Tomato growers pick into boxes along rows where the heating pipes double as rails, and their pickers push laden trolleys by hand. A builder of greenhouse equipment wants to offer them a ride-on battery tug with a box trolley. One picker rides it along the row while harvesting, then pushes it by hand over the concrete head path to the next row. The trolley must uncouple without tools, and a row of empty boxes rides overhead. The train must stop when the picker lets go, and by itself at both ends of a row. People will stand on its covers.

The air is warm and damp, and the pipes are often wet and lengthen as they heat. The order includes the row-end fittings and a 5 m set-up track. Volume is 20 trains a year, at a building cost of about €8,000 each.

| Need | Target or limit |
|---|---|
| Pipes | 51 × 2.25 mm, 550 mm between centres, centres 200 mm above ground |
| Head path | level with the pipes' undersides |
| Crop | 320 kg, in boxes 396 × 295 × 150 mm holding up to 6 kg |
| Picker | 100 kg; pulls on the handle with 400 N |
| Speed | 52 m/min |
| Supply | 24 V, 500 W; 4.5 h of driving in a nine-hour day |
| Slope | 1 in 100 |
| Stopping, laden, level | 1.5 m after letting go; 1.0 m in an emergency |
| Width / length | 1,100 / 3,700 mm |
| Height with empty boxes | 2,100 mm above ground |
| Empty train | 280 kg |
| Step up from path | 120 mm |

# The design

**1. What the tyres must pull**

Laden, I count 151 kg of tug, 100 kg of trolley, 100 kg of picker, 320 kg of crop and 19 kg of cardboard: 690 kg. Rolling at an assumed 2% takes 135 N and the slope 68 N, so 203 N in all. Starting at 0.1 m/s² adds 69 N; at 0.35 m/s² it would add 242 N.

About 1.6 kN rests on the driven tyres, which I estimate gives 540 N of grip on dry pipes and 320 N on wet ones. Grip, not power, is the limit, so the controller holds every start to 0.1 m/s².

**2. Short and tall, not long and low**

At 6 kg each, 320 kg needs 54 boxes. Stacked five high, they need eleven stacks, 3.25 m of deck before the tug is added, which breaks the length limit. Eight stacks take 2,360 mm, and the stops stand 2,425 mm apart. Six of them are seven high. The front two stay six high, because the rack's sign hangs down to 1,439 mm there. That makes 54 boxes.

The boxes roll on 54 bought rollers at 45 mm pitch, so about six carry each stack: roughly 7 kg per roller against a 12 kg rating. The rack's arms clear the top boxes by 83 mm, enough to lift one off its 12 mm tabs. The rack stands on posts at one side only, so loading is from the other.

**3. A floor with no axle through it**

The drive axis lies 275.5 mm above ground. A through axle of 25 mm would push a level floor to about 294 mm, using the whole step allowance and raising the picker's feet against a handle that is already low. I give each wheel its own short fixed axle instead. The floor, 400 mm wide, starts at 278 mm and falls 6.5° towards the trolley, where three scuppers drain it.

Batteries and drives go into bays on either side. The bays are 194 mm wide inside and take a 171 mm battery.

**4. One drive per pipe**

- **Motor:** 180 W, 0.573 N m at 3,000 rpm, through a 10:1 worm and a 15:27 chain, 18:1 in all. With a 100 mm tyre that gives 52 m/min.
- **Pull:** 2 × 0.573 × 18 × 0.75 / 0.05 = 309 N continuous, against 203 N needed. At the 24 A limit it is 707 N, more than the grip.
- **Why a chain:** a gearbox on the wheel's axis would hang 10 mm above a wet pipe and carry the wheel's load. The chain lifts it 89 mm. The motor stands upright, because lying down it would take the battery's room.
- **Axle:** 800 N of wheel load and 430 N of peak chain pull bend the 20 mm C45 axle to about 63 MPa at the outer bearing. Two 6004 bearings carry the hub.

The front rollers must fit in the 48.5 mm between pipe and deck, so they are 40 mm, with a slot in the deck for their flange.

**5. Energy within the mass limit**

Two 12 V, 120 Ah lead batteries in series hold 2.88 kWh. At 80% discharge and 500 W they last 4.6 h on paper, and less if their 120 Ah is a 20-hour rating. Lithium would be lighter, but it costs more and takes weight off the driven tyres.

**6. Pipe wheels and path wheels together**

On the pipes, every castor and floor wheel hangs 4.5 to 5 mm above path level, so the tyres keep their load. Tapered noses on the pipes' open ends lift the train off the path.

The trolley's front wheels are nylon, flanged on both sides, with a tread hollowed to a 40 mm radius to spread load on the pipe. The rear rollers are steel and share their pins with the 200 mm floor wheels. A trolley castor that swung inboard would hit the pipe, so I buy the self-centring kind, which trails outboard. The width limit allows that.

**7. Frame, hitch and handle**

- **Deck rails:** 30 × 30 × 2 tube, with a longest span of 1,330 mm. As a simple beam under stacks of seven each reaches about 90 MPa and sags about 5 mm.
- **Hitch:** a 16 mm C45 pin through lugs 30 mm apart. At 1,400 N, twice the peak pull, it bends to 33 MPa. An R-clip keeps it. The tongue rides 10 mm up or down, and rubber buffers limit the swing to about 4°.
- **Handle:** two 25 × 2.5 posts. 200 N on each at 413 mm gives 91 MPa at the foot.
- **Lids:** 3 mm aluminium. A 100 × 250 mm sole under 1,000 N, set lengthwise, gives about 98 MPa over the 197 mm span. The battery poles lie 7 mm below, so rubber covers them.
- **Hoods:** the lids' 3 mm sheet. Their tops span 140 mm, from the lid's upright to the hood's back. The same sole, set lengthwise, gives 1,000 × 140 / 8 = 17,500 N mm, or 117 MPa in a strip as wide as the sole. In 2 mm sheet that would be 262 MPa, and the top would stay bent.

**8. Letting go, and the end of the row**

The train drives only with a foot on the pedal and a hand on the pressure strip. Release either and the motors brake at 0.35 m/s². The stop button drops spring brakes of 0.5 N m on the motors: 2 × 0.5 × 18 / 0.05 = 360 N at the tyres, before gear losses help. The worms do not lock themselves, so these brakes also hold the train at rest. Hand levers free them for pushing.

A magnet 1,700 mm before each end, checked against the counted distance, slows the tug to 0.2 m/s, which takes 1,030 mm. If it fails to halt at the closed end, 14 J goes into two rubber buffers. The open end has none: there the tug halts when its sensor loses the pipe. In case the sensor fails, the distance counted from the magnet halts it 50 mm later. It then stops in 57 mm, with the driven tyres still about 340 mm from the pipe's end. Each pipe is anchored at one stay and slides in its other supports as it warms.

**9. Cables out of the wet**

The loom runs beside the left battery, along a fence that parts it from the chain, and crosses in a 27 mm duct behind the foot well. It is laid in from above with its plugs on. Motors, sensors, pedal, charger and lid panel all unplug.

**Making, at 20 a year**

No tooling pays at this volume.
- Tug body: laser-cut S235, 2 to 8 mm, with two sawn tubes under the floor, welded and painted. Tapped plates are at least as thick as their thread. Many plates turn over to serve the other side.
- Trolley: sawn S235 tube with laser-cut plates, welded and powder-coated.
- Lids and hoods: laser-cut and bent aluminium. Brackets, guards, control box and track supports: laser-cut and bent steel.
- Drive hubs, rollers, axles and pins: turned C45. Spacers and the nylon wheels' hubs: free-cutting steel.
- Nylon wheels: turned from cast stock. Drive treads: turned polyurethane, bonded on.
- Bought: gearmotors, chains, bearings, castors, floor wheels, deck rollers, batteries, charger, controller, switches, sensors and buffers.

**Assembly and service**

1. Weld and coat the tug's body.
2. Lift wheels and rollers in from below, slide their cups in from the foot well, and bolt up.
3. Lower each gearmotor in, close the chain, and tension it by slots in the back wall.
4. Fit guards, castors, sensors, pedal and control box.
5. Lay in the loom, then fit charger, batteries, lids and hoods.
6. Weld and coat the trolley; fit wheels, rollers, handle bar and rack.
7. Lay the track, set both vehicles on it, and drop in the hitch pin.

For service, the hood comes off first, then the panel is unplugged and the lid lifts.

**Check against the brief**

- Pipes and path: met; 4.5 mm is the smallest path clearance. The 5 m set-up track and its row-end fittings are in the model.
- Crop: met, with 54 box places and none to spare.
- Picker and 400 N pull: met by calculation, 144 MPa in a floor tube and 91 MPa in the handle posts, or 182 MPa if one post takes the whole pull, against 235 MPa for S235.
- Standing on the covers: to be tested under 1,000 N, on the lids, which a foot set crosswise stresses more, and on the hoods, where the sum gives 117 MPa. The tops of the control box, 1.5 mm steel, and of the charger lie in front of the lids, just 6 and 9 mm lower, and will be stepped on too: their strength has to be worked out, and each stiffened or bridged if it falls short.
- Speed: met, 52 m/min.
- Supply: 24 V met. 500 W isn't shown yet: a laden start uphill takes 272 N, for which the motors draw 500 × 272 / 309 = 440 W, and brakes and controls add some 25 W. The 7% left hangs on the assumed 2% of rolling drag, which has to be measured; if it is higher, starts must be gentler. Driving time is 4.6 h on paper at a constant 500 W, a thin margin that a 20-hour rating, usual for such blocks, uses up. But the motors take 500 W at 309 N, so 203 N uphill takes about 330 W, and brakes and controls some 25 W. That needs 4.5 × 355 / (0.8 × 24) = 83 Ah, and such blocks give about 100 Ah over five hours; to be tested with a picker's many starts.
- Slope: met at steady speed, 203 N of 309 N. At 0.35 m/s² a laden start would take 377 N on the level and 445 N uphill, and on wet pipes the tyres would slip. Every start is held to 0.1 m/s², as the tug can't tell wet from dry: uphill 203 + 69 = 272 N, under the 320 N of grip, which is an estimate to be tried on wet pipes. Full speed then takes 8.7 s to reach.
- Stop after letting go: met by calculation, 1.09 m, using 242 N.
- Emergency stop: met on dry pipes by calculation, 0.73 m. On wet pipes the brakes exceed the grip and the tyres can slide; to be tested.
- Stopping at the row's ends: to be tested, above all at the open end, which has no buffers. The test must include a failed sensor there, with the counted distance alone to halt the tug.
- Width: met, 968 mm with the castors at their widest.
- Length: met, 3,291 mm.
- Height: met, 1,865 mm with one layer of empty boxes.
- Mass: met. I allowed 220 kg; the pieces add up to about 251 kg.
- Step: met, 105.5 mm at the ledge.
- Warm, damp air: open. Most steel is painted or zinc-plated, but the control box breathes through its drain holes. Its board needs a coating, which isn't in the model yet, and the makers of controller and charger must confirm theirs for damp.
- Uncoupling without tools: met; clip, pin and the strip's plug come out by hand.
- Pushing on the path: to be tested. The hitch gives only 4° and the rear floor wheels don't swivel, so the train turns almost as one piece.
- Cost: not costed; parts and labour must be priced against the €8,000 before release. Untooled sheet and tube, stock gearmotors and lead batteries serve it.

Two more weak spots remain. The roller deck has no brake, so a part load rolls to its stop, and a tall stack can topple there onto the picker. Holding a part load is missed. A movable crossbar must keep it against an end stop, but from the tug the picker reaches only the front of a deck 2.4 m long. How the bar is set from there, and what holds it to the deck, has to be worked out. The handle is only about 650 mm above the pedal, and pickers must try it; if it is too low, it needs longer posts, whose bending must be worked out again.

The model that follows doesn't have the crossbar yet, and that holds up its release.

design.py (build123d, millimetres) builds the pieces and their assembly, and ends with product, the parts list, where each made piece names the folder of its shop programs. Part 1 of 4:

FILE: design.py
"""Ride-on battery tug with its pipe-rail tomato trolley, on a length of greenhouse track."""
import math

from build123d import *


# x runs across the rails, y along them from the tug to the trolley. Of a pair, copy 1 is at -x (left), copy 2 at +x (right).
SIDES = (-1, 1)
LOW = (Align.CENTER, Align.CENTER, Align.MIN)
HIGH = (Align.CENTER, Align.CENTER, Align.MAX)
UP, DOWN, FORE, AFT, LEFT, RIGHT = (0, 0, 1), (0, 0, -1), (0, -1, 0), (0, 1, 0), (-1, 0, 0), (1, 0, 0)
PITCH = {3: 0.5, 4: 0.7, 5: 0.8, 6: 1.0, 8: 1.25, 10: 1.5, 12: 1.75}
CLEAR = {3: 3.4, 4: 4.5, 5: 5.5, 6: 6.6, 8: 9.0, 10: 11.0, 12: 13.0}
PLAY, COVER_HOLE = 0.3, 6.6  # what cut and welded pieces may stray; the hole for a cover's M5 screw takes that up
RIVET_NUTS = {5: (7, 10, 5.6, 3, 4.3, 9.8), 8: (11, 16, 9, 2, 3.9, 11.9)}  # hole, head, neck; depths as set of wall, fold and thread
RIVET_HEAD = {5: 1, 8: 1.5}  # what is screwed on bears on the flat head, and stands this far off the wall

# Track: greenhouse heating pipe 51 x 2.25 at 550 gauge
RAIL_X, PIPE_D, PIPE_WALL, PIPE_Z = 275, 51, 2.25, 200
RAIL_TOP = PIPE_Z + PIPE_D / 2
PIPE_Y, PIPE_L = -1550, 5000
STOP_T, STOP_W, STOP_H, STOP_VENT = 10, 44, 105, 6
STOP_BUFFER = (40, 40)
CONE_TIP, CONE_L, CONE_LAND, CONE_SPIGOT = 12, 120, 15, (46, 10)  # noses on the open ends steer the wheels on, and lift them off the path
PIPE_UNDER = PIPE_Z - PIPE_D / 2
MARKER_TUBE, MARKER_L, MARKER_X = (30, 30, 2), 580, 30  # two ties under the pipes keep them from turning, and carry a magnet each
MAGNET_D, MAGNET_H, MAGNET_STUD, SLOWING = 32, 18, 15, 1700  # each magnet lies this far before its end of the row
STAY_Y, STAY_TOP, STAY_BASE, STAY_RIM = -1280, 60, 200, 26  # the pipes' fixed point at the open end; in the saddles they slide as they warm
STAY_FOOT, STAY_HOLES = 46, (26, 160)  # inboard and apart: for M10 concrete anchors, which belong to the site
SUPPORT_Y = [-1450 + 1550 * k for k in range(4)]
SUPPORT_T, FOOT_L, FOOT_W, FOOT_H, ANCHOR_X = 2, 750, 115, 14, 345
POST_W, POST_D, POST_TOP = 48, 36, 182

# Tug body
WALL, TAPPED_T, FRONT_T = 3, 4, 5  # a plate that is tapped is as thick as its thread
INNER_X, OUTER_X = 200, 400
BAY_X, BAY_W = (INNER_X + OUTER_X) / 2, OUTER_X - INNER_X - 2 * WALL
NOSE_Y, FRONT_Y, CROSS_Y, BACK_Y = -630, -510, -15, 15
REAR_Y = BACK_Y + WALL
SKIRT_Z, DECK_Z, LID_Z = 205, 280, 520
LID_T, LID_R = 3, 4
WALL_TOP = LID_Z - LID_T - 1.4  # the lids' bends seat on the walls' top edges
DECK_T, LEDGE_X = 6, 405
DECK_WINDOW = (110, 170)  # under the battery, whose mat closes it
UNDER_Z = DECK_Z - DECK_T
BOARD_Z, BOARD_FALL = 278, 6.5  # the footboard's front edge, and its slope in degrees
FOOTBOARD_L = (CROSS_Y - NOSE_Y) / math.cos(math.radians(BOARD_FALL))
STIFFENER, STIFFENER_AT = (20, 20, 2), (50, 300)
BULKHEAD_Y, TRAY_Z = -165, 400  # the loom's floor runs over both wheels and through the hollow cross wall
TRAY_UNDER, DUCT_Y = TRAY_Z - TAPPED_T, CROSS_Y + WALL
FENCE_X, FENCE_Y, FENCE_T, FENCE_H, FENCE_R = 286, -132, 2, 70, 20  # it parts the loom from chain and pinion
LOOM_TIES, TIE_SPAN = (318, (-95, -55)), 56  # x on the fence's front, y on its side; between a tie's holes
DUCT_SCREW_X, DUCT_COVER_T = 135, 2
GROMMET_HOLE, FLOOR_HOLE, FLOOR_WAY = 14, 20, (100, (DUCT_Y + BACK_Y) / 2)  # the floor's bushing passes the foot switch's M12 plug
SCUPPERS, SCUPPER, SCUPPER_R = 3, (50, 30), 5  # they drain the foot well; the foot switch's plug comes up through the one behind it
LOOM_NOTCH = (13, 296, 404)  # width, bottom and top of the cable way into the control box
LEAD_NOTCH = (12, 14)  # the charger's lead is laid in at the front plate's top corner, clear of the battery
MOUNT_X, MOUNT_W, MOUNT_Z = 310, 128, (310, 460)  # screws of control box and charger
TAIL_W, TAIL_L, GUSSET_X, GUSSET_H = 360, 112, 60, 90
RIB_W, RIB_TOP, LANYARD_Z = 20, 500, 460  # the gussets run on up the back wall and carry the hitch
CASTOR_AT = [(-369, -580), (369, -580), (-125, 88), (125, 88)]
CASTOR_TURN = (270, 215, 270, 270)
SENSOR_Y, SENSOR_HOLES, SENSOR_CUBE, SENSOR_PLUG_AT = -540, 52, 40, 12  # 450 ahead of the drive wheels; from creep speed they stop in 100
ZONE_SIZE, ZONE_Z, ZONE_HOLES, ZONE_WAY_X = (80, 24, 26), 218, (25, 24), 82  # the switch that the row's magnets work
ZONE_Y = REAR_Y + RIVET_HEAD[5] + ZONE_SIZE[2] / 2
PEDAL_X, PEDAL_AT, PEDAL_WAY_Z = 120, 505, 223  # the foot switch, down the footboard's length
PEDAL, PEDAL_BASE, PEDAL_HOLES, PEDAL_PIN, PEDAL_SWING = (65, 90, 30), (65, 114, 3), (51, 102), (38, 22), 4.5
BREAKER_AT, BREAKER_SIZE, BREAKER_THROW = (-105, 464), (50, 20, 34), 24  # its toggle stands in the channel
FUSE_AT, FUSE_HOLES, MOTOR_PLUG_X, MOTOR_PLUG_HOLES = (-219, -92), 60, 252, 38  # on the loom's floor
SOCKET_AT, SOCKET_HOLE = (-265, 479), 16.2
ARCH_D = 70  # where back wall and aprons clear the pipes

# Lids and hoods
LID_SKIRT, LID_EAVE = 45, 6
SHIELD = (180, 56, 2)  # rubber under the lid, over the battery's poles
HOOD_T, HOOD_Y, HOOD_Z, HOOD_FLANGE, HOOD_TAIL = 3, -121, 611, 30, 490  # as thick as the lids, to be stood on
HOOD_W = OUTER_X - INNER_X - 4 * HOOD_T
LID_SCREW = (-495, 497)
HOOD_SCREW_Y, HOOD_SCREW_X = -103, 36
HOOD_BACK_Z, CLINCH_HOLE = 502, 6.4
VENTS, VENT, VENT_PITCH, VENT_Z = 9, (50, 6), 16, 550  # in the hood's back: motor heat and battery gas leave here
PANEL_Y, PANEL_HOLE = -155, 22.3
STOP_BUTTON_X, KNOB_X, KEY_X = -350, -297, -252
CONTACT_PITCH = 10  # the contact blocks take the two rear places of three on their carriers, clear of the battery
PANEL_SOCKET_AT, PANEL_SOCKET_HOLES = (-384, 576), 36  # on flush studs behind the lid's upright: with the hood off, the panel is unplugged here
PANEL_SOCKET, PANEL_HEADER, PANEL_PLUG = (22, 24, 12), (16, 18, 8), (20, 22, 18)  # the plug clears the motor at the top of the chain's adjustment
TICKS, TICK_R, KNOB_SWEEP = 10, (13, 17), 300

# Control box
CASE_T, CASE_W, CASE_D, CASE_Z = 1.5, 176, 90, (285, 514)
GASKET_T, GASKET_W, GASKET_OUT, GASKET_SQUEEZE = 3, 4.5, 2, 1
CASE_SCREW = (-60, 426)  # forward of the front plate, and height
LAMP_AT, LAMP_R, LAMP_HOLE = (19, -45), 18, 5
WINDOW_D, WINDOW_T = 56, 1  # under the lamps' holes, it keeps drips off the board
CHASSIS_W, CHASSIS_Z, CHASSIS_TAB, CHASSIS_SHELF = 148, (290, 474), (72, 40), (-34, 74, 86, 486)
PCB_AT, PCB_SIZE, PCB_HOLES, PCB_T, PCB_LIFT = (20, -49), (108, 74), (96, 62), 1.6, 8
PCB_PLUG_X, PCB_PLUGS = 8.9 - PCB_SIZE[0] / 2, [(-22.5, 6), (1.5, 8)]  # Micro-Fit 3.0 headers: first pin and columns
CONTROLLER_AT, CONTROLLER_SIZE, CONTROLLER_HOLES = (22, 385), (71, 38, 122), 134
CONTACTOR_AT, CONTACTOR_HOLES = (-40, 432), 58
BLADES_AT, BLADES_SIZE, BLADES_HOLES = (-40, 368), (24, 26, 24), 38  # the fuse block for charger and board
PRECHARGE_AT, PRECHARGE_SIZE, PRECHARGE_HOLES = (-38, 318), (16, 20, 14), 32  # the resistor across the contactor
CHARGER_SIZE, CHARGER_Z, CHARGER_SOCKET = (115, 75, 228), 283, (-62, 500, 10)  # its socket: forward of the front plate, height, boss

# Batteries, 12 V 120 Ah
BATTERY, MAT_T = (171, 330, 214), 2
BATTERY_FOOT, BATTERY_PLAY = BATTERY[:2], 2  # all round: such blocks are sold to 2 mm
BATTERY_Y = BULKHEAD_Y - BATTERY_PLAY - BATTERY_FOOT[1] / 2
BATTERY_TOP = DECK_Z + MAT_T + BATTERY[2]
POLE_X, POLE_Y, POLE_H = 50, 130, 14
LUG_W, LUG_L, LUG_T = 9, 30, 6
FOAM, FOAM_SQUEEZE, CLAMP_T = (160, LUG_L, 10), 3, 4
CLAMP_Z = BATTERY_TOP + FOAM[2] - FOAM_SQUEEZE

# Drive
DRIVE_Y, DRIVE_D = -90, 100
DRIVE_Z = RAIL_TOP + DRIVE_D / 2
BEARING_6004, BEARING_6002 = (20, 42, 12, 27), (15, 32, 9, 20.4)  # bore, outside, width, inner ring
HUB_X, HUB_L, HUB_FLANGE, TYRE_SEAT, TYRE_W, HUB_BOSS, HUB_SPIGOT = 238, 75, 13, 84, 52, 71, 48
SPROCKET_PCD = 60
CHAIN_PITCH, CHAIN_ROLLER, CHAIN_LINKS, TOOTH_T = 9.525, 6.35, 40, 5.3  # 06B-1
TEETH, WORM_RATIO = (15, 27), 10
PITCH_R = [CHAIN_PITCH / 2 / math.sin(math.pi / n) for n in TEETH]
CHAIN_C = 90
for _ in range(20):  # the centre distance at which the chain closes
    CHAIN_A = math.asin((PITCH_R[0] - PITCH_R[1]) / CHAIN_C)
    CHAIN_C = (CHAIN_LINKS - sum(TEETH) / 2 - (TEETH[0] - TEETH[1]) * CHAIN_A / math.pi) * CHAIN_PITCH / 2 / math.cos(CHAIN_A)
CHAIN_X, GEAR_Z = HUB_X + HUB_BOSS + TOOTH_T / 2, DRIVE_Z + CHAIN_C
PINION_L, COLLAR_L, HOLLOW_L, GEARBOX_W, GEARBOX_PCD, REGISTER = 25, 9, 63, 56, 65, (55, 2.5)  # size 030 worm gearbox
SHAFT_X = CHAIN_X + TOOTH_T / 2 - PINION_L
GEAR_X = SHAFT_X + PINION_L + COLLAR_L + HOLLOW_L / 2
WORM_OFFSET, MOTOR_FACE, MOTOR_D, MOTOR_L = 30, 55, 80, 140
MOTOR_Y, MOTOR_TOP = DRIVE_Y + WORM_OFFSET, GEAR_Z + MOTOR_FACE + MOTOR_L
BRAKE_D, BRAKE_L, BRAKE_PCD, BRAKE_BORE, BRAKE_DISC = 46, 25, 40, 6, (33, 4)
ENCODER_Z, ENCODER_RING, ENCODER_BOARD = MOTOR_L - 18.5, (12, 26, 3), (14, 53, 2)  # under the motor's end shield
RELEASE, RELEASE_Z, RELEASE_THROW = (110, 12, 4), BRAKE_L + 6, 24  # each brake's hand lever stands out through the hood's back
CHAIN_ADJUST, RELEASE_GAP = 8, 3  # the lever rises with the gearmotor as the chain is tensioned, and keeps this gap in its slot at both ends
RELEASE_SLOT = (60, RELEASE[2] + CHAIN_ADJUST + 2 * RELEASE_GAP)
AXLE_GAP, CUP_FLOOR, CUP_PROUD = 5, 5, 2  # an axle is shorter than its bay; the cup that slides in through the inner wall takes that up
KEYWAYS = [(15, 12.5, 20), (14, 65, 25)]  # shaft diameter, middle and length of each DIN 6885 key, 5 x 5
KEY_W, KEY_DEEP = 5, 3
BRACKET_T, BRACKET_H, BRACKET_NOSE, BRACKET_FOOT = 6, 84, 36, 78
BRACKET_X = GEAR_X + GEARBOX_W / 2
BRACKET_BOLTS = [(u, v) for u in (32, 58) for v in (-25, 25)]  # inboard of the gearbox's face, and up
CHAIN_GUARD, WHEEL_GUARD = (353, 86, 42), (222, 36, 18)  # one on each side of the pipe: x, width, screw pitch
GUARD_TOP, GUARD_SCREW_Z = 252, 240
GUARD_SCREWS = [s * x + k * pitch / 2 for x, _, pitch in (CHAIN_GUARD, WHEEL_GUARD) for s in SIDES for k in SIDES]
ROLLER_Y, ROLLER_D, ROLLER_X, ROLLER_L = -480, 40, 241, 60
ROLLER_Z = RAIL_TOP + ROLLER_D / 2
MOTOR_RPM, MOTOR_NM, MOTOR_AMPS, DRIVE_EFFICIENCY = 3000, 0.573, (10.5, 24), 0.75  # amps: rated, and at the controller's limit
DRIVE_RATIO = WORM_RATIO * TEETH[1] / TEETH[0]

# Hitch
HITCH_Y, HITCH_D, HITCH_LUG_T, HITCH_PLAY, TONGUE_T = 48, 16, 8, 10, 10
GUIDE_LUG_Z, HITCH_TAPER, HITCH_GRIP = 482, 14, 34  # a third lug holds the pin's grip and clip above the trolley's frame
BUFFER_X, BUFFER_D, BUFFER_H = 340, 30, 30  # they end its swing with a finger's room left between the steel

# Trolley
FRAME_Y, FRAME_X, FRAME_Z = (75, 2620), 400, 470
FRAME_TUBE, FLAT_TUBE, DECK_TUBE, POST_TUBE, BLOCK_TUBE = (30, 50, 2), (50, 30, 2), (30, 30, 2), (40, 40, 2), (50, 90, 4)
FRAME_L, FRAME_MID = FRAME_Y[1] - FRAME_Y[0], sum(FRAME_Y) / 2
FRAME_UNDER, CROSS_UNDER = FRAME_Z - FRAME_TUBE[1], FRAME_Z - FLAT_TUBE[1]
WHEEL_Y, RACK_POST_Y = 445, (710, 2040)
AXLE_Y = RACK_POST_Y[1]
CROSS_AT = [(WHEEL_Y, FRAME_Z), (RACK_POST_Y[0], FRAME_Z), (AXLE_Y, FRAME_Z), (2220, FRAME_Z - 20)]  # y and top
COMB_X, COMB_T, COMB_H, COMB_Z = 196, 8, 18, FRAME_Z + 4  # on the flat of the deck rail
ROLL_PLAY, DECK_TIE_Y, DECK_TIE = 2, (1150, 1595), (30, 4)  # play at each end of roller and spindle; flats keep the rails' gauge
DECK_X, DECK_TOP = COMB_X + COMB_T + DECK_TUBE[0] / 2, FRAME_Z + DECK_TUBE[1]
ROLLERS, ROLL_PITCH, ROLL_D, ROLL_Z, SPINDLE_D = 54, 45, 30, 490, 8
NOTCH_W, NOTCH_Z = SPINDLE_D + 2 * PLAY, ROLL_Z - COMB_Z + PLAY  # the spindles lie on the notches' floors
ROLL_AT = [(k - (ROLLERS - 1) / 2) * ROLL_PITCH for k in range(ROLLERS)]
BOX_STOP_IN = 45
TIE_Y, TIE_W, TIE_T = 1690, 20, 4
BLOCK_Y, BLOCK_L, PAD_Y, PAD_L = 212, 100, 2405, 110
BLOCK_X, BLOCK_UNDER = FRAME_X - BLOCK_TUBE[0] / 2, FRAME_UNDER - BLOCK_TUBE[1]
BIG_CASTOR_TURN, CASTOR_SHIM = (15, 165), (66, 96, 3)
LEG_END, GUIDE_END, WHEEL_GAP = 28, 195, 5
BUSH_HOLE, BUSH_L, SHIM_RING, PIN_WASHER = 25, 37, (25, 35, 2), (10.5, 28, 4)  # bushes carry the pins through the hollow legs
WHEEL_D, WHEEL_FLANGE, WHEEL_L, FLANGE_T = 150, 230, 80, 12
TREAD_R, TREAD_BLEND = 40, 4  # the tread is hollowed to spread its load on the pipe
CORE_D, CORE_COLLAR, CORE_KNURL = 52, (59, 4), (20, 60)  # the nylon wheel's steel hub
CIRCLIP, CIRCLIP_ROOM = (49, 2.15, 2), (68, 7)  # DIN 471 52: groove, its width, ring; the recess for it in the nylon
WHEEL_HOLES = [(16, 14, 195), (8, 22, 100)]  # count, diameter, circle
REAR_D, REAR_L, FLOOR_HUB = 108, 65, 58
REAR_HOLES = (8, 20, 75)  # they lighten the rear roller
WHEEL_Z, AXLE_Z = RAIL_TOP + WHEEL_D / 2, RAIL_TOP + REAR_D / 2
WHEEL_X, LEG_OFF = RAIL_X - WHEEL_L / 2, WHEEL_GAP + PLAY + FRAME_TUBE[0] / 2
LEG_X, FORK_X, GUIDE_X = WHEEL_X - LEG_OFF, WHEEL_X + WHEEL_L + LEG_OFF, WHEEL_X + REAR_L + LEG_OFF
CHEEK_T, PIN_D, PIN_HEAD, PIN_FLATS, PIN_SHORT = 5, 20, (30, 8), 24, 1
BUSH_X = WHEEL_X - BUSH_L
PIN_X, FLOOR_BUSH_X, REAR_HEAD_X = BUSH_X + PIN_SHORT, WHEEL_X + REAR_L + BUSH_L, FRAME_X + CHEEK_T + 2
FRONT_PIN_L, REAR_PIN_L = WHEEL_X + WHEEL_L + BUSH_L - PIN_X, REAR_HEAD_X - PIN_X
HANDLE_D, HANDLE_WALL, HANDLE_LEAN, HANDLE_X, HANDLE_L = 25, 2.5, 4, 185, 398
HOOP_H, HOOP_R = 372, 75
BAR_TUBE, BAR_L, SOCKET_D, SOCKET_L, SOCKET_SCREW = (60, 30, 3), 470, 39, 40, 15
EDGE_SCREWS = (-200, 0, 200)
STRIP_PLUG_AT, STRIP_PLUG, STRIP_SPIGOT = (-225, -16, 19), (10, 18), (7, 8)  # the lead's plug under the strip holds the series resistor
LEAD_D, LEAD_TURN, LEAD_TIES = 4, 125, (150, 310)  # the strip's lead runs up behind the left post
RACK_POST_X = -(DECK_X + DECK_TUBE[0] / 2 + POST_TUBE[0] / 2)
RACK_Y, RACK_X, RACK_Z, RACK_ANGLE, ARM_END = (485, 2240), 210, 1700, (40, 40, 3), 200
ARM_X = RACK_POST_X + POST_TUBE[0] / 2
RACK_BOLT_X, RACK_LUG = 184, (28, 42, 4)
RACK_SLEEVE = (8.4, 12, FRAME_TUBE[0] - FRAME_TUBE[2])  # keeps the bolt from crushing the arm
BIG_SIGN, SMALL_SIGN, SIGN_T, SMALL_SIGN_AT = (420, 297), (297, 210), 3, (308, 590)  # A3 and A4
BOX, BOX_WALL, BOX_Z = (396, 295, 150), 4, ROLL_Z + ROLL_D / 2
BOX_TAB, BOX_TAB_X, BOX_TAB_PLAY = (28, 12), 171, 0.5  # four tabs lock into the box above
STACKS = [(285, 1), *((762 + 324 * k, 5 if k else 4) for k in range(6))]  # y and boxes
TONGUE_Z = FRAME_UNDER - TONGUE_T
HITCH_LUG_Z = (TONGUE_Z - HITCH_PLAY - HITCH_LUG_T, FRAME_UNDER + HITCH_PLAY, GUIDE_LUG_Z)
HITCH_TOP = GUIDE_LUG_Z + HITCH_LUG_T
HITCH_L, CLIP_AT = HITCH_TOP - HITCH_LUG_Z[0] + HITCH_TAPER, HITCH_LUG_T + 2
ROW_ENDS = (PIPE_Y - SENSOR_Y, PIPE_Y + PIPE_L - STOP_BUFFER[1] - AXLE_Y - REAR_D / 2)  # travel to where the rail sensor leaves the pipe, and to the buffers
MARKER_Y = [ZONE_Y + end - s * SLOWING for s, end in zip(SIDES, ROW_ENDS)]


# ---------------------------------------------------------------- shared features
def at(origin, way=UP, x=None):
    """A place whose z points along way."""
    return Plane(origin, x_dir=x or (AFT if way[0] else RIGHT), z_dir=way).location


def outward(side, x, y, z):
    """A place on an axle: z points outboard and x down."""
    return at((side * x, y, z), (side, 0, 0), DOWN)


def bent(points, t, r=None):
    """The section of sheet t along a middle line, bent with an inside radius of r, or of t."""
    with BuildSketch(mode=Mode.PRIVATE) as section:
        with BuildLine():
            FilletPolyline(*points, radius=(r or t) + t / 2)
        trace(line_width=t)
    return section.sketch.clean()


def turned(outside, inside=()):
    """Half the section of a round piece, from (diameter, z) along its outside and its bore."""
    bore = inside or [(0, outside[0][1]), (0, outside[-1][1])]
    with BuildSketch(mode=Mode.PRIVATE) as section:
        with BuildLine():
            Polyline(*[(d / 2, z) for d, z in [*outside, *bore[::-1]]], close=True)
        make_face()
    return section.sketch


def round_piece(outside, inside=(), taps=()):
    """taps: thread, z of the mouth, and the way into the metal."""
    section = turned(outside, inside)
    with BuildPart() as piece:
        with BuildSketch(Plane.XZ):
            add(section)
        revolve(axis=Axis.Z)
        for d, z, way in taps:
            with Locations(at((0, 0, z), (0, 0, -way))):
                add(tapped(d, 2 * d), mode=Mode.SUBTRACT)
    return piece.part


def tapped(d, depth):
    """A blind tapped hole below z = 0, with its tap drill three pitches deeper."""
    core, floor = round(d - PITCH[d] + 0.049, 1) / 2, depth + 3 * PITCH[d]
    with BuildPart(mode=Mode.PRIVATE) as hole:
        with BuildSketch(Plane.XZ):
            Polygon((0, 0), (0, -floor - 0.6 * core), (core, -floor), (core, -depth), (d / 2, -depth), (d / 2, 0), align=None)
        revolve(axis=Axis.Z)
    return hole.part


def seats(bearing, length):
    """The bore of a wheel: a press seat with a lead-in at each end, and a shoulder between them."""
    d, w = bearing[1] - 0.02, bearing[2]
    half = [(d + 1, 0), (d, 0.5), (d, w), (bearing[1] - 4, w)]
    return half + [(a, length - z) for a, z in half[::-1]]


def sleeve(bore, d, length):
    return [(d - 0.6, 0), (d, 0.3), (d, length - 0.3), (d - 0.6, length)], [(bore, 0), (bore, length)]


def tube(size, length, mitre=0, holes=()):
    """Box tube along z, centred; mitred ends are longest at +x. holes: (point, way, diameter, depth)."""
    w, h, wall = size
    with BuildPart() as piece:
        with BuildSketch():
            RectangleRounded(w, h, 2 * wall)
            RectangleRounded(w - 2 * wall, h - 2 * wall, wall, mode=Mode.SUBTRACT)
        extrude(amount=length / 2 + (w if mitre else 0), both=True)
        for end in SIDES if mitre else ():
            split(bisect_by=Plane((0, 0, end * length / 2), z_dir=(math.tan(math.radians(mitre)), 0, -end)))
        for point, way, d, depth in holes:
            with Locations(at(point, way, UP)):
                Cylinder(d / 2, depth, align=LOW, mode=Mode.SUBTRACT)
    return piece.part


# ---------------------------------------------------------------- track
def make_pipe():
    with BuildPart() as pipe:
        Cylinder(PIPE_D / 2, PIPE_L, align=LOW)
        Hole(PIPE_D / 2 - PIPE_WALL)
    return pipe.part


def make_end_stop():
    with BuildPart() as stop:
        with BuildSketch():
            Circle(PIPE_D / 2)
            with Locations((0, STOP_H / 2)):
                RectangleRounded(STOP_W, STOP_H, 8)
            Circle(STOP_VENT / 2, mode=Mode.SUBTRACT)
            with Locations((0, AXLE_Z - PIPE_Z)):
                Circle(4, mode=Mode.SUBTRACT)  # M8 for the buffer
        extrude(amount=STOP_T)
    return stop.part


PIPE_NOSE = [(CONE_SPIGOT[0] - 2, -CONE_SPIGOT[1]), (CONE_SPIGOT[0], 1 - CONE_SPIGOT[1]), (CONE_SPIGOT[0], 0), (PIPE_D, 0), (PIPE_D, CONE_LAND),
             (CONE_TIP, CONE_L - 3), (CONE_TIP - 6, CONE_L)]


def make_pipe_nose():
    return round_piece(PIPE_NOSE)


def make_row_marker():
    return tube(*TUBES["row_marker"])


def make_rail_stay():
    """Welded under the pipe and bolted to the floor, it takes the buffers' blow. Its foot lies at +x; turned round, it serves the other side."""
    z, heel, low, high = TAPPED_T / 2, 5 * TAPPED_T, STAY_RIM + TAPPED_T, PIPE_UNDER - STAY_RIM
    section = bent([(0, PIPE_UNDER), (0, z), (STAY_FOOT, z)], TAPPED_T)
    with BuildPart() as stay:
        with BuildSketch(Plane.XZ):
            add(section)
        extrude(amount=STAY_BASE / 2, both=True)
        with BuildSketch(Plane.YZ):
            half = [(STAY_BASE / 2, 0), (STAY_BASE / 2, heel), (STAY_TOP / 2, PIPE_UNDER)]
            Polygon(*half, *[(-y, v) for y, v in half[::-1]], align=None)
        extrude(amount=2 * STAY_FOOT, both=True, mode=Mode.INTERSECT)
        with BuildSketch(Plane.YZ) as window:
            half = [(STAY_BASE / 2 - low, low), (STAY_TOP / 4, high)]
            Polygon(*half, *[(-y, v) for y, v in half[::-1]], align=None)
            fillet(window.vertices(), 8)
        extrude(amount=TAPPED_T, both=True, mode=Mode.SUBTRACT)
        with Locations(*[(STAY_HOLES[0], s * STAY_HOLES[1] / 2, TAPPED_T) for s in SIDES]):
            Hole(CLEAR[10] / 2, TAPPED_T)
    return stay.part


def make_support_foot():
    y, z = (FOOT_W - SUPPORT_T) / 2, SUPPORT_T / 2
    section = bent([(-y, FOOT_H), (-y, z), (y, z), (y, FOOT_H)], SUPPORT_T)
    with BuildPart() as foot:
        with BuildSketch(Plane.YZ):
            add(section)
        extrude(amount=FOOT_L / 2, both=True)
        with Locations(*[(s * ANCHOR_X, 0, SUPPORT_T) for s in SIDES]):
            Hole(CLEAR[10] / 2, SUPPORT_T)
    return foot.part


def make_support_post():
    x, y = (POST_W - SUPPORT_T) / 2, SUPPORT_T / 2
    section = bent([(-x, POST_D), (-x, y), (x, y), (x, POST_D)], SUPPORT_T)
    with BuildPart() as post:
        with BuildSketch(Plane.XY.offset(SUPPORT_T)):
            add(section)
        extrude(amount=POST_TOP - SUPPORT_T)
        with Locations(at((0, 0, PIPE_Z), AFT)):
            Cylinder(PIPE_D / 2, 2 * SUPPORT_T, mode=Mode.SUBTRACT)  # saddle for the pipe
    return post.part


# ---------------------------------------------------------------- tug body
def side_wall(outline, axle_holes, ways=()):
    with BuildPart() as wall:
        with BuildSketch(Plane.YZ):
            Polygon((FRONT_Y, SKIRT_Z), (BACK_Y, SKIRT_Z), *outline, align=None)
            for place, d in [*zip([(DRIVE_Y, DRIVE_Z), (ROLLER_Y, ROLLER_Z)], axle_holes), (LID_SCREW, RIVET_NUTS[5][0]), *ways]:
                with Locations(place):
                    Circle(d / 2, mode=Mode.SUBTRACT)
        extrude(amount=WALL / 2, both=True)
    return wall.part


def make_outer_wall():
    return side_wall([(BACK_Y, WALL_TOP), (FRONT_Y, WALL_TOP)], (10.2, 8.2))


def inner_wall(ways=()):
    notch = [(BACK_Y, TRAY_UNDER), (DUCT_Y, TRAY_UNDER), (DUCT_Y, WALL_TOP)]  # the loom is laid in from above, with its plugs on
    toe = [(FRONT_Y, UNDER_Z), (NOSE_Y, UNDER_Z), (NOSE_Y, UNDER_Z - 16)]  # carries ledge and footboard
    return side_wall([*notch, (FRONT_Y, WALL_TOP), *toe], [d + PLAY for d in CUP_D], ways)


def make_inner_wall():
    return inner_wall()


def make_breaker_wall():
    return inner_wall([(BREAKER_AT, 12 + PLAY)])


MOUNTS = [(s * MOUNT_W / 2, z) for s in SIDES for z in MOUNT_Z]
GEAR_SCREWS = [(x, z + s * pitch / 2) for (x, z), pitch in ((CONTROLLER_AT, CONTROLLER_HOLES), (CONTACTOR_AT, CONTACTOR_HOLES), (BLADES_AT, BLADES_HOLES),
               (PRECHARGE_AT, PRECHARGE_HOLES)) for s in SIDES]
TRAY_SCREWS = [(x, y + s * pitch / 2) for (x, y), pitch in ((FUSE_AT, FUSE_HOLES), *[((k * MOTOR_PLUG_X, MOTOR_Y), MOTOR_PLUG_HOLES) for k in SIDES])
               for s in SIDES]
ZONE_SCREWS = [(s * ZONE_HOLES[0], ZONE_Z + ZONE_HOLES[1]) for s in SIDES]


def front_plate(side):
    with BuildPart() as plate:
        with BuildSketch(Plane.XZ):
            with Locations((0, DECK_Z)):
                Rectangle(BAY_W, LID_Z - LID_T - DECK_Z, align=(Align.CENTER, Align.MIN))
            with Locations(*[(x + side * (MOUNT_X - BAY_X), z) for x, z in MOUNTS]):
                Circle(2.5, mode=Mode.SUBTRACT)
            if side < 0:
                w, low, high = LOOM_NOTCH
                with Locations((-BAY_W / 2, (low + high) / 2)):
                    RectangleRounded(2 * w, high - low, 3, mode=Mode.SUBTRACT)
                with Locations(*[(x - MOUNT_X + BAY_X, z) for x, z in GEAR_SCREWS]):
                    Circle(3, mode=Mode.SUBTRACT)  # room for the tips of the screws in the chassis
            else:
                with Locations((-BAY_W / 2, LID_Z - LID_T)):
                    RectangleRounded(2 * LEAD_NOTCH[0], 2 * LEAD_NOTCH[1], 3, mode=Mode.SUBTRACT)
        extrude(amount=-FRONT_T)
    return plate.part


def make_left_front_plate():
    return front_plate(-1)


def make_right_front_plate():
    return front_plate(1)


def make_back_wall():
    with BuildPart() as wall:
        with BuildSketch(Plane.XZ):
            with Locations((0, SKIRT_Z)):
                Rectangle(2 * OUTER_X, WALL_TOP - SKIRT_Z, align=(Align.CENTER, Align.MIN))
            with Locations(*[(s * (BRACKET_X - u), GEAR_Z + v) for s in SIDES for u, v in BRACKET_BOLTS]):
                SlotCenterToCenter(CHAIN_ADJUST, CLEAR[6], rotation=90, mode=Mode.SUBTRACT)  # chain tension
            with Locations(*[(s * BAY_X, HOOD_BACK_Z) for s in SIDES], *ZONE_SCREWS):
                Circle(RIVET_NUTS[5][0] / 2, mode=Mode.SUBTRACT)
            with Locations((ZONE_WAY_X, ZONE_Z)):
                Circle(GROMMET_HOLE / 2, mode=Mode.SUBTRACT)
            with Locations(*[(x, GUARD_SCREW_Z) for x in GUARD_SCREWS]):
                Circle(CLEAR[4] / 2 + PLAY, mode=Mode.SUBTRACT)
            with Locations(SOCKET_AT):
                Circle(SOCKET_HOLE / 2, mode=Mode.SUBTRACT)
            with Locations(*[(s * RAIL_X, PIPE_Z) for s in SIDES]):
                Circle(ARCH_D / 2, mode=Mode.SUBTRACT)
        extrude(amount=-WALL)
    return wall.part


def make_cross_wall():
    with BuildPart() as wall:
        with BuildSketch(Plane.XZ):
            with Locations((0, SKIRT_Z)):
                Rectangle(2 * INNER_X, WALL_TOP - SKIRT_Z, align=(Align.CENTER, Align.MIN))
            with Locations((0, SKIRT_Z)), GridLocations(PEDAL_X, 1, SCUPPERS, 1):
                RectangleRounded(SCUPPER[0], 2 * SCUPPER[1], SCUPPER_R, mode=Mode.SUBTRACT)  # open at the bottom, below the footboard's edge
        extrude(amount=-WALL)
    return wall.part


DUCT_SCREWS = [(s * DUCT_SCREW_X, DUCT_Y + LUG_W / 2) for s in SIDES]


def make_duct_cover():
    with BuildPart() as cover:
        with BuildSketch():
            with Locations((0, (CROSS_Y + REAR_Y) / 2)):
                RectangleRounded(2 * INNER_X - 2, REAR_Y - CROSS_Y, 2)
            with Locations(*DUCT_SCREWS):
                Circle(CLEAR[4] / 2 + PLAY, mode=Mode.SUBTRACT)
        extrude(amount=DUCT_COVER_T)
    return cover.part


def make_footboard():
    with BuildPart() as board:
        Box(2 * INNER_X, FOOTBOARD_L, WALL, align=(Align.CENTER, Align.MIN, Align.MAX))
        with Locations((PEDAL_X, PEDAL_AT, 0)), GridLocations(*PEDAL_HOLES, 2, 2):
            Hole(CLEAR[4] / 2)
    return board.part


def make_stiffener():
    return tube(STIFFENER, 2 * INNER_X)


SMALL_CASTOR = dict(d=75, w=25, h=95, plate=2, trail=30, hub=32, axle=8, t=2.5, race=50, race_h=9)
BIG_CASTOR = dict(d=125, w=37, h=148, plate=3, trail=38, hub=44, axle=10, t=3, race=64, race_h=11)
CASTOR_PLATE, CASTOR_HOLES = 60, 48


def castor_screws(x, y):
    return [(x + u * CASTOR_HOLES / 2, y + v * CASTOR_HOLES / 2) for u in SIDES for v in SIDES]


def make_deck():
    """Battery deck and ledge in one; turned over, it serves the other side."""
    inner, outer = INNER_X + WALL, OUTER_X - WALL
    with BuildPart() as deck:
        with BuildSketch() as outline:
            Polygon((INNER_X, NOSE_Y), (LEDGE_X, NOSE_Y), (LEDGE_X, FRONT_Y), (outer, FRONT_Y), (outer, BULKHEAD_Y + WALL), (inner, BULKHEAD_Y + WALL),
                    (inner, FRONT_Y), (INNER_X, FRONT_Y), align=None)
            fillet(outline.vertices().group_by(Axis.X)[-1].sort_by(Axis.Y)[0], 8)
            with Locations(*castor_screws(*CASTOR_AT[1])):
                Circle(3, mode=Mode.SUBTRACT)
            with Locations(*[(RAIL_X + s * SENSOR_HOLES / 2, SENSOR_Y) for s in SIDES]):
                Circle(2, mode=Mode.SUBTRACT)
            with Locations((RAIL_X, SENSOR_Y + SENSOR_PLUG_AT)):
                Circle(6, mode=Mode.SUBTRACT)  # the sensor's plug stands up into the control box
            with Locations((BAY_X, BATTERY_Y)):
                RectangleRounded(*DECK_WINDOW, 20, mode=Mode.SUBTRACT)
            with Locations((ROLLER_X + 5, ROLLER_Y)):
                RectangleRounded(16, 40, 3, mode=Mode.SUBTRACT)  # room for the roller's flange
        extrude(amount=DECK_T / 2, both=True)
    return deck.part


def make_bulkhead():
    with BuildPart() as bulkhead:
        Box(BAY_W, WALL, TRAY_UNDER - DECK_Z, align=(Align.CENTER, Align.MIN, Align.MIN))
    return bulkhead.part


def make_loom_floor():
    inner, outer = INNER_X + WALL, OUTER_X - WALL
    half = [(inner, DUCT_Y), (inner, BULKHEAD_Y), (outer, BULKHEAD_Y), (outer, FENCE_Y), (FENCE_X, FENCE_Y), (FENCE_X, BACK_Y)]
    with BuildPart() as floor:
        with BuildSketch() as outline:
            Polygon(*half, *[(-x, y) for x, y in half[::-1]], align=None)
            fillet([v for v in outline.vertices() if (Vector(abs(v.X), v.Y) - Vector(FENCE_X, FENCE_Y)).length < 1], FENCE_R)
            with Locations(*TRAY_SCREWS):
                Circle(2, mode=Mode.SUBTRACT)
            with Locations(FLOOR_WAY):
                Circle(FLOOR_HOLE / 2, mode=Mode.SUBTRACT)
        extrude(amount=TAPPED_T)
    return floor.part


def make_loom_fence():
    """Turned over, it serves the other side."""
    x, y = FENCE_X - FENCE_T / 2, FENCE_Y - FENCE_T / 2
    section = bent([(OUTER_X - WALL, y), (x, y), (x, BACK_Y)], FENCE_T, FENCE_R)
    with BuildPart() as fence:
        with BuildSketch():
            add(section)
        extrude(amount=FENCE_H / 2, both=True)
        for z in (-TIE_SPAN / 2, TIE_SPAN / 2):
            with Locations(at((LOOM_TIES[0], y, z), AFT), *[at((x, v, z), RIGHT) for v in LOOM_TIES[1]]):
                Cylinder(3, FENCE_T, mode=Mode.SUBTRACT)
    return fence.part


def make_tail_plate():
    with BuildPart() as tail:
        with BuildSketch() as outline:
            with Locations((0, REAR_Y)):
                Rectangle(TAIL_W, TAIL_L, align=(Align.CENTER, Align.MIN))
            fillet(outline.vertices().group_by(Axis.Y)[-1], 12)
            with Locations(*castor_screws(*CASTOR_AT[2]), *castor_screws(*CASTOR_AT[3])):
                Circle(3, mode=Mode.SUBTRACT)
        extrude(amount=DECK_T)
    return tail.part


def make_gusset():
    with BuildPart() as gusset:
        with BuildSketch(Plane.YZ):
            Polygon((0, 0), (TAIL_L - 10, 0), (TAIL_L - 10, 10), (RIB_W, GUSSET_H), (RIB_W, RIB_TOP - DECK_Z - 12), (RIB_W - 12, RIB_TOP - DECK_Z),
                    (0, RIB_TOP - DECK_Z), align=None)
            with Locations((RIB_W / 2, LANYARD_Z - DECK_Z)):
                Circle(3, mode=Mode.SUBTRACT)
        extrude(amount=DECK_T / 2, both=True)
    return gusset.part


def eye_plate(r, reach, half, hole, t):
    """A plate that tapers from a straight edge at y = reach to an eye round the origin."""
    a = math.atan2(reach, half) - math.acos(r / math.hypot(half, reach))
    x, y = r * math.cos(a), r * math.sin(a)
    with BuildPart() as plate:
        with BuildSketch():
            with BuildLine():
                Polyline((x, y), (half, reach), (-half, reach), (-x, y))
                ThreePointArc((-x, y), (0, -r), (x, y))
            make_face()
            Circle(hole / 2, mode=Mode.SUBTRACT)
        extrude(amount=t)
    return plate.part


def make_hitch_lug():
    """Its foot spans from rib to rib."""
    reach = HITCH_Y - REAR_Y
    with BuildPart() as lug:
        add(eye_plate(20, reach, 35, HITCH_D + 0.5, HITCH_LUG_T))
        with Locations((0, reach, 0)):
            Box(2 * GUSSET_X - DECK_T, RIB_W - 4, HITCH_LUG_T, align=(Align.CENTER, Align.MAX, Align.MIN))
    return lug.part


def make_tongue():
    """With its nose against the back wall, the pin's taper finds its hole."""
    return eye_plate(HITCH_Y - REAR_Y - 1, FRAME_Y[0] + FRAME_TUBE[0] + 10 - HITCH_Y, 50, HITCH_D + 1, TONGUE_T)


HITCH_PIN = [(HITCH_D - 6, -HITCH_L), (HITCH_D, HITCH_TAPER - HITCH_L), (HITCH_D, 0), (27, 0), (27, 5), (14, 5), (14, HITCH_GRIP - 7), (27, HITCH_GRIP - 7),
             (27, HITCH_GRIP - 1), (25, HITCH_GRIP)]
CLIP_HOLE = 3.5


def make_hitch_pin():
    with BuildPart() as pin:
        add(round_piece(HITCH_PIN))
        with Locations(at((0, 0, -CLIP_AT), RIGHT)):
            Cylinder(CLIP_HOLE / 2, 2 * HITCH_D, mode=Mode.SUBTRACT)
    return pin.part


def make_battery_lug():
    with BuildPart() as lug:
        Box(LUG_W, LUG_L, LUG_T, align=HIGH)
        Hole(2)
    return lug.part


def make_battery_bar():
    with BuildPart() as bar:
        with BuildSketch():
            RectangleRounded(BAY_W - 1, LUG_L, 3)
            with Locations(*[(s * BAY_W / 2, 0) for s in SIDES]):
                SlotCenterToCenter(LUG_W + 4 * PLAY, CLEAR[4], mode=Mode.SUBTRACT)
        extrude(amount=CLAMP_T)
    return bar.part


def make_battery_pad():
    """Drawn at its free thickness: the bar squeezes it onto the battery."""
    with BuildPart() as pad:
        Box(*FOAM, align=HIGH)
    return pad.part


def make_battery_mat():
    with BuildPart() as mat:
        with BuildSketch():
            RectangleRounded(*BATTERY_FOOT, 6)
        extrude(amount=MAT_T)
    return mat.part


def make_battery_kerb():
    """It locates the battery's foot, and is welded along its outer edges only; the bulkhead closes its open end."""
    with BuildPart() as kerb:
        with BuildSketch():
            with Locations((0, BULKHEAD_Y)):
                Rectangle(BAY_W - 2, BULKHEAD_Y - FRONT_Y - FRONT_T - PLAY, align=(Align.CENTER, Align.MAX))
            with Locations((0, BATTERY_Y + 5)):
                RectangleRounded(BATTERY_FOOT[0] + 2 * BATTERY_PLAY, BATTERY_FOOT[1] + 2 * BATTERY_PLAY + 10, 4, mode=Mode.SUBTRACT)
        extrude(amount=DECK_T)
    return kerb.part


# ---------------------------------------------------------------- covers
def lid(holes=()):
    """Top with two skirts, thick enough to be stood on; at the back it rises as the front of the hood."""
    x, top, front = (OUTER_X - INNER_X + LID_T) / 2 + RIVET_HEAD[5], LID_Z - LID_T / 2, FRONT_Y - LID_EAVE
    y, z = HOOD_Y + LID_T / 2, HOOD_Z - HOOD_T - LID_T / 2
    across = bent([(-x, LID_Z - LID_SKIRT), (-x, top), (x, top), (x, LID_Z - LID_SKIRT)], LID_T, LID_R)
    along = bent([(front, top), (y, top), (y, z), (HOOD_Y + HOOD_FLANGE, z)], LID_T, LID_R)
    with BuildPart() as piece:
        with BuildSketch(Plane.XZ.offset(-front)):
            add(across)
        extrude(amount=front - HOOD_Y + LID_R + LID_T)
        with BuildSketch(Plane.YZ):
            add(along)
        extrude(amount=HOOD_W / 2, both=True)
        with Locations(at((0, *LID_SCREW), RIGHT)):
            Cylinder(COVER_HOLE / 2, 3 * x, mode=Mode.SUBTRACT)
        with Locations(*[(s * HOOD_SCREW_X, HOOD_SCREW_Y, HOOD_Z) for s in SIDES]):
            Hole(CLINCH_HOLE / 2, 3 * LID_T)
        for place, d in holes:
            with Locations((place + BAY_X, PANEL_Y, LID_Z)):
                Hole(d / 2, LID_T)
    return piece.part


def make_pole_shield():
    with BuildPart() as shield:
        with BuildSketch():
            RectangleRounded(*SHIELD[:2], 6)
        extrude(amount=-SHIELD[2])
    return shield.part


def make_right_lid():
    return lid()


TICK_ANGLES = [90 + KNOB_SWEEP * (k / (TICKS - 1) - 0.5) for k in range(TICKS)]


def make_left_lid():
    with BuildPart() as piece:
        add(lid([(STOP_BUTTON_X, PANEL_HOLE), (KEY_X, PANEL_HOLE), (KNOB_X, 7.2)]))
        with Locations(*[at((PANEL_SOCKET_AT[0] + BAY_X, HOOD_Y, PANEL_SOCKET_AT[1] + s * PANEL_SOCKET_HOLES / 2), FORE) for s in SIDES]):
            Hole(2, LID_T)
        with BuildSketch(Plane.XY.offset(LID_Z)):  # ticks of the speed dial
            with Locations(*[Location((KNOB_X + BAY_X, PANEL_Y), a) * Pos(sum(TICK_R) / 2, 0) for a in TICK_ANGLES]):
                Rectangle(TICK_R[1] - TICK_R[0], 0.3)
        extrude(amount=-0.3, mode=Mode.SUBTRACT)
    return piece.part


def make_hood():
    x, top, y = (OUTER_X - INNER_X - HOOD_T) / 2, HOOD_Z - HOOD_T / 2, REAR_Y + RIVET_HEAD[5] + HOOD_T / 2
    across = bent([(-x, WALL_TOP), (-x, top), (x, top), (x, WALL_TOP)], HOOD_T)
    along = bent([(HOOD_Y, top), (y, top), (y, HOOD_TAIL)], HOOD_T)
    with BuildPart() as hood:
        with BuildSketch(Plane.XZ.offset(-HOOD_Y)):
            add(across)
        extrude(amount=HOOD_Y - REAR_Y + HOOD_T + 0.5)
        with BuildSketch(Plane.YZ):
            add(along)
        extrude(amount=HOOD_W / 2 - 0.5, both=True)
        with Locations(*[(s * HOOD_SCREW_X, HOOD_SCREW_Y, HOOD_Z) for s in SIDES]):
            Hole(COVER_HOLE / 2, HOOD_T)
        with BuildSketch(Plane.XZ.offset(-y)):
            with Locations((0, HOOD_BACK_Z)):
                Circle(COVER_HOLE / 2)
            with Locations((0, VENT_Z)), GridLocations(VENT_PITCH, 1, VENTS, 1):
                SlotOverall(*VENT, rotation=90)
            with Locations(*[(s * (GEAR_X - BAY_X), MOTOR_TOP + RELEASE_Z) for s in SIDES]):
                RectangleRounded(*RELEASE_SLOT, 4)  # two, so that it serves either side
        extrude(amount=HOOD_T, both=True, mode=Mode.SUBTRACT)
    return hood.part


LAMPS = [(LAMP_AT[0] + LAMP_R * math.cos(math.radians(a)), LAMP_AT[1] + LAMP_R * math.sin(math.radians(a))) for a in range(0, 360, 60)]


def make_control_cover():
    """Its four corners are welded shut and dressed; the weld metal is left out."""
    t, (low, high) = CASE_T, CASE_Z
    x, y, rim, middle, edge = (CASE_W - t) / 2, t / 2 - CASE_D, GASKET_SQUEEZE - GASKET_T, (low + high) / 2, 2 * t + 0.5
    across = bent([(-x, rim), (-x, y), (x, y), (x, rim)], t)
    upright = bent([(rim, low + t / 2), (y, low + t / 2), (y, high - t / 2), (rim, high - t / 2)], t)
    with BuildPart() as cover:
        with BuildSketch(Plane.XY.offset(middle)):
            add(across)
        extrude(amount=(high - low) / 2 - edge, both=True)
        with BuildSketch(Plane.YZ):
            add(upright)
        extrude(amount=CASE_W / 2 - edge, both=True)
        deep = CASE_D + rim - edge - 1  # beyond the bends the flanges widen and close the corners
        with Locations(*[(s * x, rim - deep / 2, middle) for s in SIDES]):
            Box(t, deep, high - low - 2 * t - 0.6)
        with Locations(*[(0, rim - deep / 2, z) for z in (low + t / 2, high - t / 2)]):
            Box(CASE_W - 2 * t - 0.6, deep, t)
        with Locations(at((0, *CASE_SCREW), RIGHT)):
            Cylinder(CLEAR[4] / 2 + PLAY, 2 * CASE_W, mode=Mode.SUBTRACT)
        with Locations(*[(*p, high) for p in (LAMP_AT, *LAMPS)]):
            Hole(LAMP_HOLE / 2, t)  # six lamps round the buzzer
        with Locations((0, -CASE_D / 2, low + t)), GridLocations(30, 1, 5, 1):
            Hole(3, t)  # they drain the box and let air in
        with BuildSketch(Plane.XY.offset(low)):
            with Locations((MOUNT_X - RAIL_X, 0)):
                SlotCenterToCenter(2 * (FRONT_Y - SENSOR_Y - SENSOR_PLUG_AT), 11.5, rotation=90)  # round the rail sensor's plug
        extrude(amount=t, mode=Mode.SUBTRACT)
    return cover.part


def make_cover_gasket():
    """Drawn at its free thickness: the cover's rim squeezes it by a third."""
    w, h = CASE_W + 2 * GASKET_OUT, CASE_Z[1] - CASE_Z[0] + 2 * GASKET_OUT
    with BuildPart() as gasket:
        with BuildSketch():
            RectangleRounded(w, h, 3)
            RectangleRounded(w - 2 * GASKET_W, h - 2 * GASKET_W, 1, mode=Mode.SUBTRACT)
        extrude(amount=GASKET_T)
    return gasket.part


def make_lamp_window():
    with BuildPart() as window:
        Cylinder(WINDOW_D / 2, WINDOW_T, align=HIGH)
    return window.part


PCB_SCREWS = [(PCB_AT[0] + u * PCB_HOLES[0] / 2, PCB_AT[1] + v * PCB_HOLES[1] / 2) for u in SIDES for v in SIDES]
PCB_Z = CHASSIS_SHELF[3] + PCB_LIFT

def make_control_chassis():
    t = TAPPED_T
    x, y = CASE_W / 2 - CASE_T - PLAY - t / 2, -t / 2
    x0, x1, reach, top = CHASSIS_SHELF
    tabs = bent([(-x, -CHASSIS_TAB[0]), (-x, y), (x, y), (x, -CHASSIS_TAB[0])], t)
    shelf = bent([(y, CHASSIS_Z[0]), (y, top - t / 2), (-reach, top - t / 2)], t)
    with BuildPart() as chassis:
        with Locations((0, y, CHASSIS_Z[0])):
            Box(CHASSIS_W, t, CHASSIS_Z[1] - CHASSIS_Z[0], align=LOW)
        with BuildSketch(Plane.XY.offset(CASE_SCREW[1])):
            add(tabs)
        extrude(amount=CHASSIS_TAB[1] / 2, both=True)
        with BuildSketch(Plane.YZ.offset(x0)):
            add(shelf)
        extrude(amount=x1 - x0)
        for points, d in ((MOUNTS, CLEAR[5]), (GEAR_SCREWS, 4)):
            with Locations(*[at((u, y, v), AFT) for u, v in points]):
                Cylinder(d / 2, t, mode=Mode.SUBTRACT)
        with Locations(at((0, *CASE_SCREW), RIGHT)):
            Cylinder(2, CASE_W, mode=Mode.SUBTRACT)
        with Locations(*[(*p, top) for p in PCB_SCREWS]):
            Hole(1.5, t)
    return chassis.part


def make_control_board():
    with BuildPart() as board:
        with BuildSketch():
            Rectangle(*PCB_SIZE)
            with GridLocations(*PCB_HOLES, 2, 2):
                Circle(1.6, mode=Mode.SUBTRACT)
            with Locations(*[(PCB_PLUG_X - 4.32, y + peg) for y, columns in PCB_PLUGS for peg in (2.16, 3 * columns - 5.14)]):
                Circle(1.5, mode=Mode.SUBTRACT)  # the headers' pegs
        extrude(amount=PCB_T)
    return board.part


def sign(size):
    with BuildPart() as board:
        Box(*size, SIGN_T, align=(Align.CENTER, Align.MIN, Align.MIN))
    return board.part


def make_rack_sign():
    return sign(BIG_SIGN)


def make_tug_sign():
    return sign(SMALL_SIGN)


# ---------------------------------------------------------------- drive and wheels of the tug
HUB_OUT = [(128, 0), (130, 1), (130, HUB_FLANGE - 3), (104, HUB_FLANGE), (TYRE_SEAT, HUB_FLANGE), (TYRE_SEAT, HUB_FLANGE + TYRE_W), (70, HUB_FLANGE + TYRE_W),
           (70, HUB_BOSS),
           (HUB_SPIGOT - 0.05, HUB_BOSS), (HUB_SPIGOT - 0.05, HUB_L - 0.5), (HUB_SPIGOT - 1, HUB_L)]
HUB_IN = seats(BEARING_6004, HUB_L)
HUB_TAP = 10


def make_drive_hub():
    with BuildPart() as hub:
        add(round_piece(HUB_OUT, HUB_IN))
        with Locations((0, 0, HUB_BOSS)), PolarLocations(SPROCKET_PCD / 2, 4):
            add(tapped(5, HUB_TAP), mode=Mode.SUBTRACT)
    return hub.part


TYRE = [(DRIVE_D, HUB_FLANGE), (DRIVE_D, HUB_FLANGE + TYRE_W - 2), (DRIVE_D - 4, HUB_FLANGE + TYRE_W)], [(TYRE_SEAT + 0.1, HUB_FLANGE),
        (TYRE_SEAT + 0.1, HUB_FLANGE + TYRE_W)]


def make_drive_tyre():
    return round_piece(*TYRE)


CUP_X, AXLE_X, AXLE_L, CUP_D = INNER_X - CUP_PROUD, INNER_X + WALL + AXLE_GAP, BAY_W - AXLE_GAP, (27, 21)


def axle(seat, d, shoulder):
    """A fixed axle, bolted to the outer wall. The bearings slide on up to its shoulder."""
    return [(seat - 2, 0), (seat - 0.01, 1), (seat - 0.01, shoulder), (d, shoulder), (d, AXLE_L - 0.5), (d - 1, AXLE_L)]


def cup(bolt, bore, d, length):
    """It carries the axle in the inner wall, and its bolt clamps the bearings' inner rings."""
    return sleeve(bore, d, length)[0], [(CLEAR[bolt], 0), (CLEAR[bolt], CUP_FLOOR), (bore, CUP_FLOOR), (bore, length)]


DRIVE_AXLE, ROLLER_AXLE = axle(20, 25, HUB_X + HUB_L - AXLE_X), axle(15, 20, ROLLER_X + ROLLER_L - AXLE_X)
DRIVE_SPACER, ROLLER_SPACER = cup(10, 20.25, CUP_D[0], HUB_X - CUP_X), cup(8, 15.25, CUP_D[1], ROLLER_X - CUP_X)
LEG_BUSH = sleeve(20.25, BUSH_HOLE - 0.2, BUSH_L)
# sleeves between the inner rings
DRIVE_SLEEVE, FRONT_SLEEVE, REAR_SLEEVE = (sleeve(20.25, 27, length - 2 * BEARING_6004[2]) for length in (HUB_L, WHEEL_L, REAR_L))
ROLLER_SLEEVE = sleeve(15.25, 21, ROLLER_L - 2 * BEARING_6002[2])
FLOOR_WHEEL_BUSH = sleeve(20.25, BUSH_HOLE - 0.1, REAR_HEAD_X - FLOOR_BUSH_X)  # the floor wheel runs on it, and it slides in the cheek


def make_drive_axle():
    return round_piece(DRIVE_AXLE, taps=[(10, 0, 1), (10, AXLE_L, -1)])


def make_roller_axle():
    return round_piece(ROLLER_AXLE, taps=[(8, 0, 1), (8, AXLE_L, -1)])


def make_drive_spacer():
    return round_piece(*DRIVE_SPACER)


def make_roller_spacer():
    return round_piece(*ROLLER_SPACER)


def make_drive_sleeve():
    return round_piece(*DRIVE_SLEEVE)


def make_roller_sleeve():
    return round_piece(*ROLLER_SLEEVE)


FRONT_ROLLER = [(62, 0), (64, 1), (64, 9), (ROLLER_D + 4, 12), (ROLLER_D, 14), (ROLLER_D, ROLLER_L - 1), (ROLLER_D - 2, ROLLER_L)], seats(BEARING_6002, ROLLER_L)


def make_front_roller():
    return round_piece(*FRONT_ROLLER)


SHAFT_L = PINION_L + COLLAR_L + HOLLOW_L - 0.5
OUTPUT_SHAFT = [(14, 0), (14.99, 0.5), (14.99, PINION_L), (19, PINION_L), (19, PINION_L + COLLAR_L), (13.99, PINION_L + COLLAR_L), (13.99, SHAFT_L - 0.5),
                (13, SHAFT_L)]


def make_output_shaft():
    with BuildPart() as shaft:
        add(round_piece(OUTPUT_SHAFT, taps=[(5, SHAFT_L, -1)]))
        for d, z, length in KEYWAYS:
            with BuildSketch(Plane.YZ.offset(d / 2 - KEY_DEEP)):
                with Locations((0, z)):
                    SlotOverall(length, KEY_W, rotation=90)
            extrude(amount=KEY_W, mode=Mode.SUBTRACT)
    return shaft.part


GEARBOX_SCREWS = [(GEARBOX_PCD / 2 * math.cos(math.radians(a)), GEARBOX_PCD / 2 * math.sin(math.radians(a))) for a in range(45, 360, 90)]


def make_motor_bracket():
    """The origin lies on the gearbox's face, on its output axis. Turned over, it serves the other side."""
    x, y = BRACKET_T / 2, BACK_Y - DRIVE_Y - BRACKET_T / 2
    section = bent([(x, -BRACKET_NOSE), (x, y), (BRACKET_T - BRACKET_FOOT, y)], BRACKET_T)
    with BuildPart() as bracket:
        with BuildSketch():
            add(section)
        extrude(amount=BRACKET_H / 2, both=True)
        with BuildSketch(Plane.YZ):
            Circle(REGISTER[0] / 2 + 0.15)
            with Locations(*GEARBOX_SCREWS):
                Circle(CLEAR[6] / 2)
        extrude(amount=BRACKET_T, mode=Mode.SUBTRACT)
        with Locations(*[at((-u, y, v), AFT) for u, v in BRACKET_BOLTS]):
            Cylinder(3, BRACKET_T, mode=Mode.SUBTRACT)
    return bracket.part


def belly_guard(width, pitch):
    """Its tip lies under the apron, which takes a knock from below. The pipe fills the slot between two guards to less than a finger's width."""
    y, z = BACK_Y - TAPPED_T / 2, SKIRT_Z - TAPPED_T / 2
    section = bent([(BULKHEAD_Y, z), (y, z), (y, GUARD_TOP)], TAPPED_T)
    with BuildPart() as guard:
        with BuildSketch(Plane.YZ):
            add(section)
        extrude(amount=width / 2, both=True)
        with Locations(*[at((s * pitch / 2, y, GUARD_SCREW_Z), AFT) for s in SIDES]):
            Cylinder(2, TAPPED_T, mode=Mode.SUBTRACT)
    return guard.part


def make_chain_guard():
    return belly_guard(*CHAIN_GUARD[1:])


def make_wheel_guard():
    return belly_guard(*WHEEL_GUARD[1:])


def make_apron():
    """It closes the drive bay under the deck; turned round, it serves the other side."""
    with BuildPart() as apron:
        with BuildSketch(Plane.XZ):
            with Locations((BAY_X, SKIRT_Z)):
                Rectangle(BAY_W, UNDER_Z - SKIRT_Z, align=(Align.CENTER, Align.MIN))
            with Locations((RAIL_X, PIPE_Z)):
                Circle(ARCH_D / 2, mode=Mode.SUBTRACT)
        extrude(amount=WALL / 2, both=True)
    return apron.part


# ---------------------------------------------------------------- trolley
TIE_PILOT = 3.8
SIDE_RAIL_HOLES = [((0, FRAME_TUBE[1] / 2, s * (TIE_Y - FRAME_MID)), FORE, TIE_PILOT, 6) for s in SIDES]  # two, so that it serves either side
LEG_L = {"front": CROSS_UNDER - WHEEL_Z + LEG_END, "rear": CROSS_UNDER - AXLE_Z + LEG_END, "guide": CROSS_UNDER - GUIDE_END}
LEG_HOLE = {kind: [((-FRAME_TUBE[0] / 2, 0, LEG_L[kind] / 2 - CROSS_UNDER + z), RIGHT, BUSH_HOLE, FRAME_TUBE[0])]
            for kind, z in (("front", WHEEL_Z), ("rear", AXLE_Z), ("guide", AXLE_Z))}
ARM_L = ARM_END - ARM_X
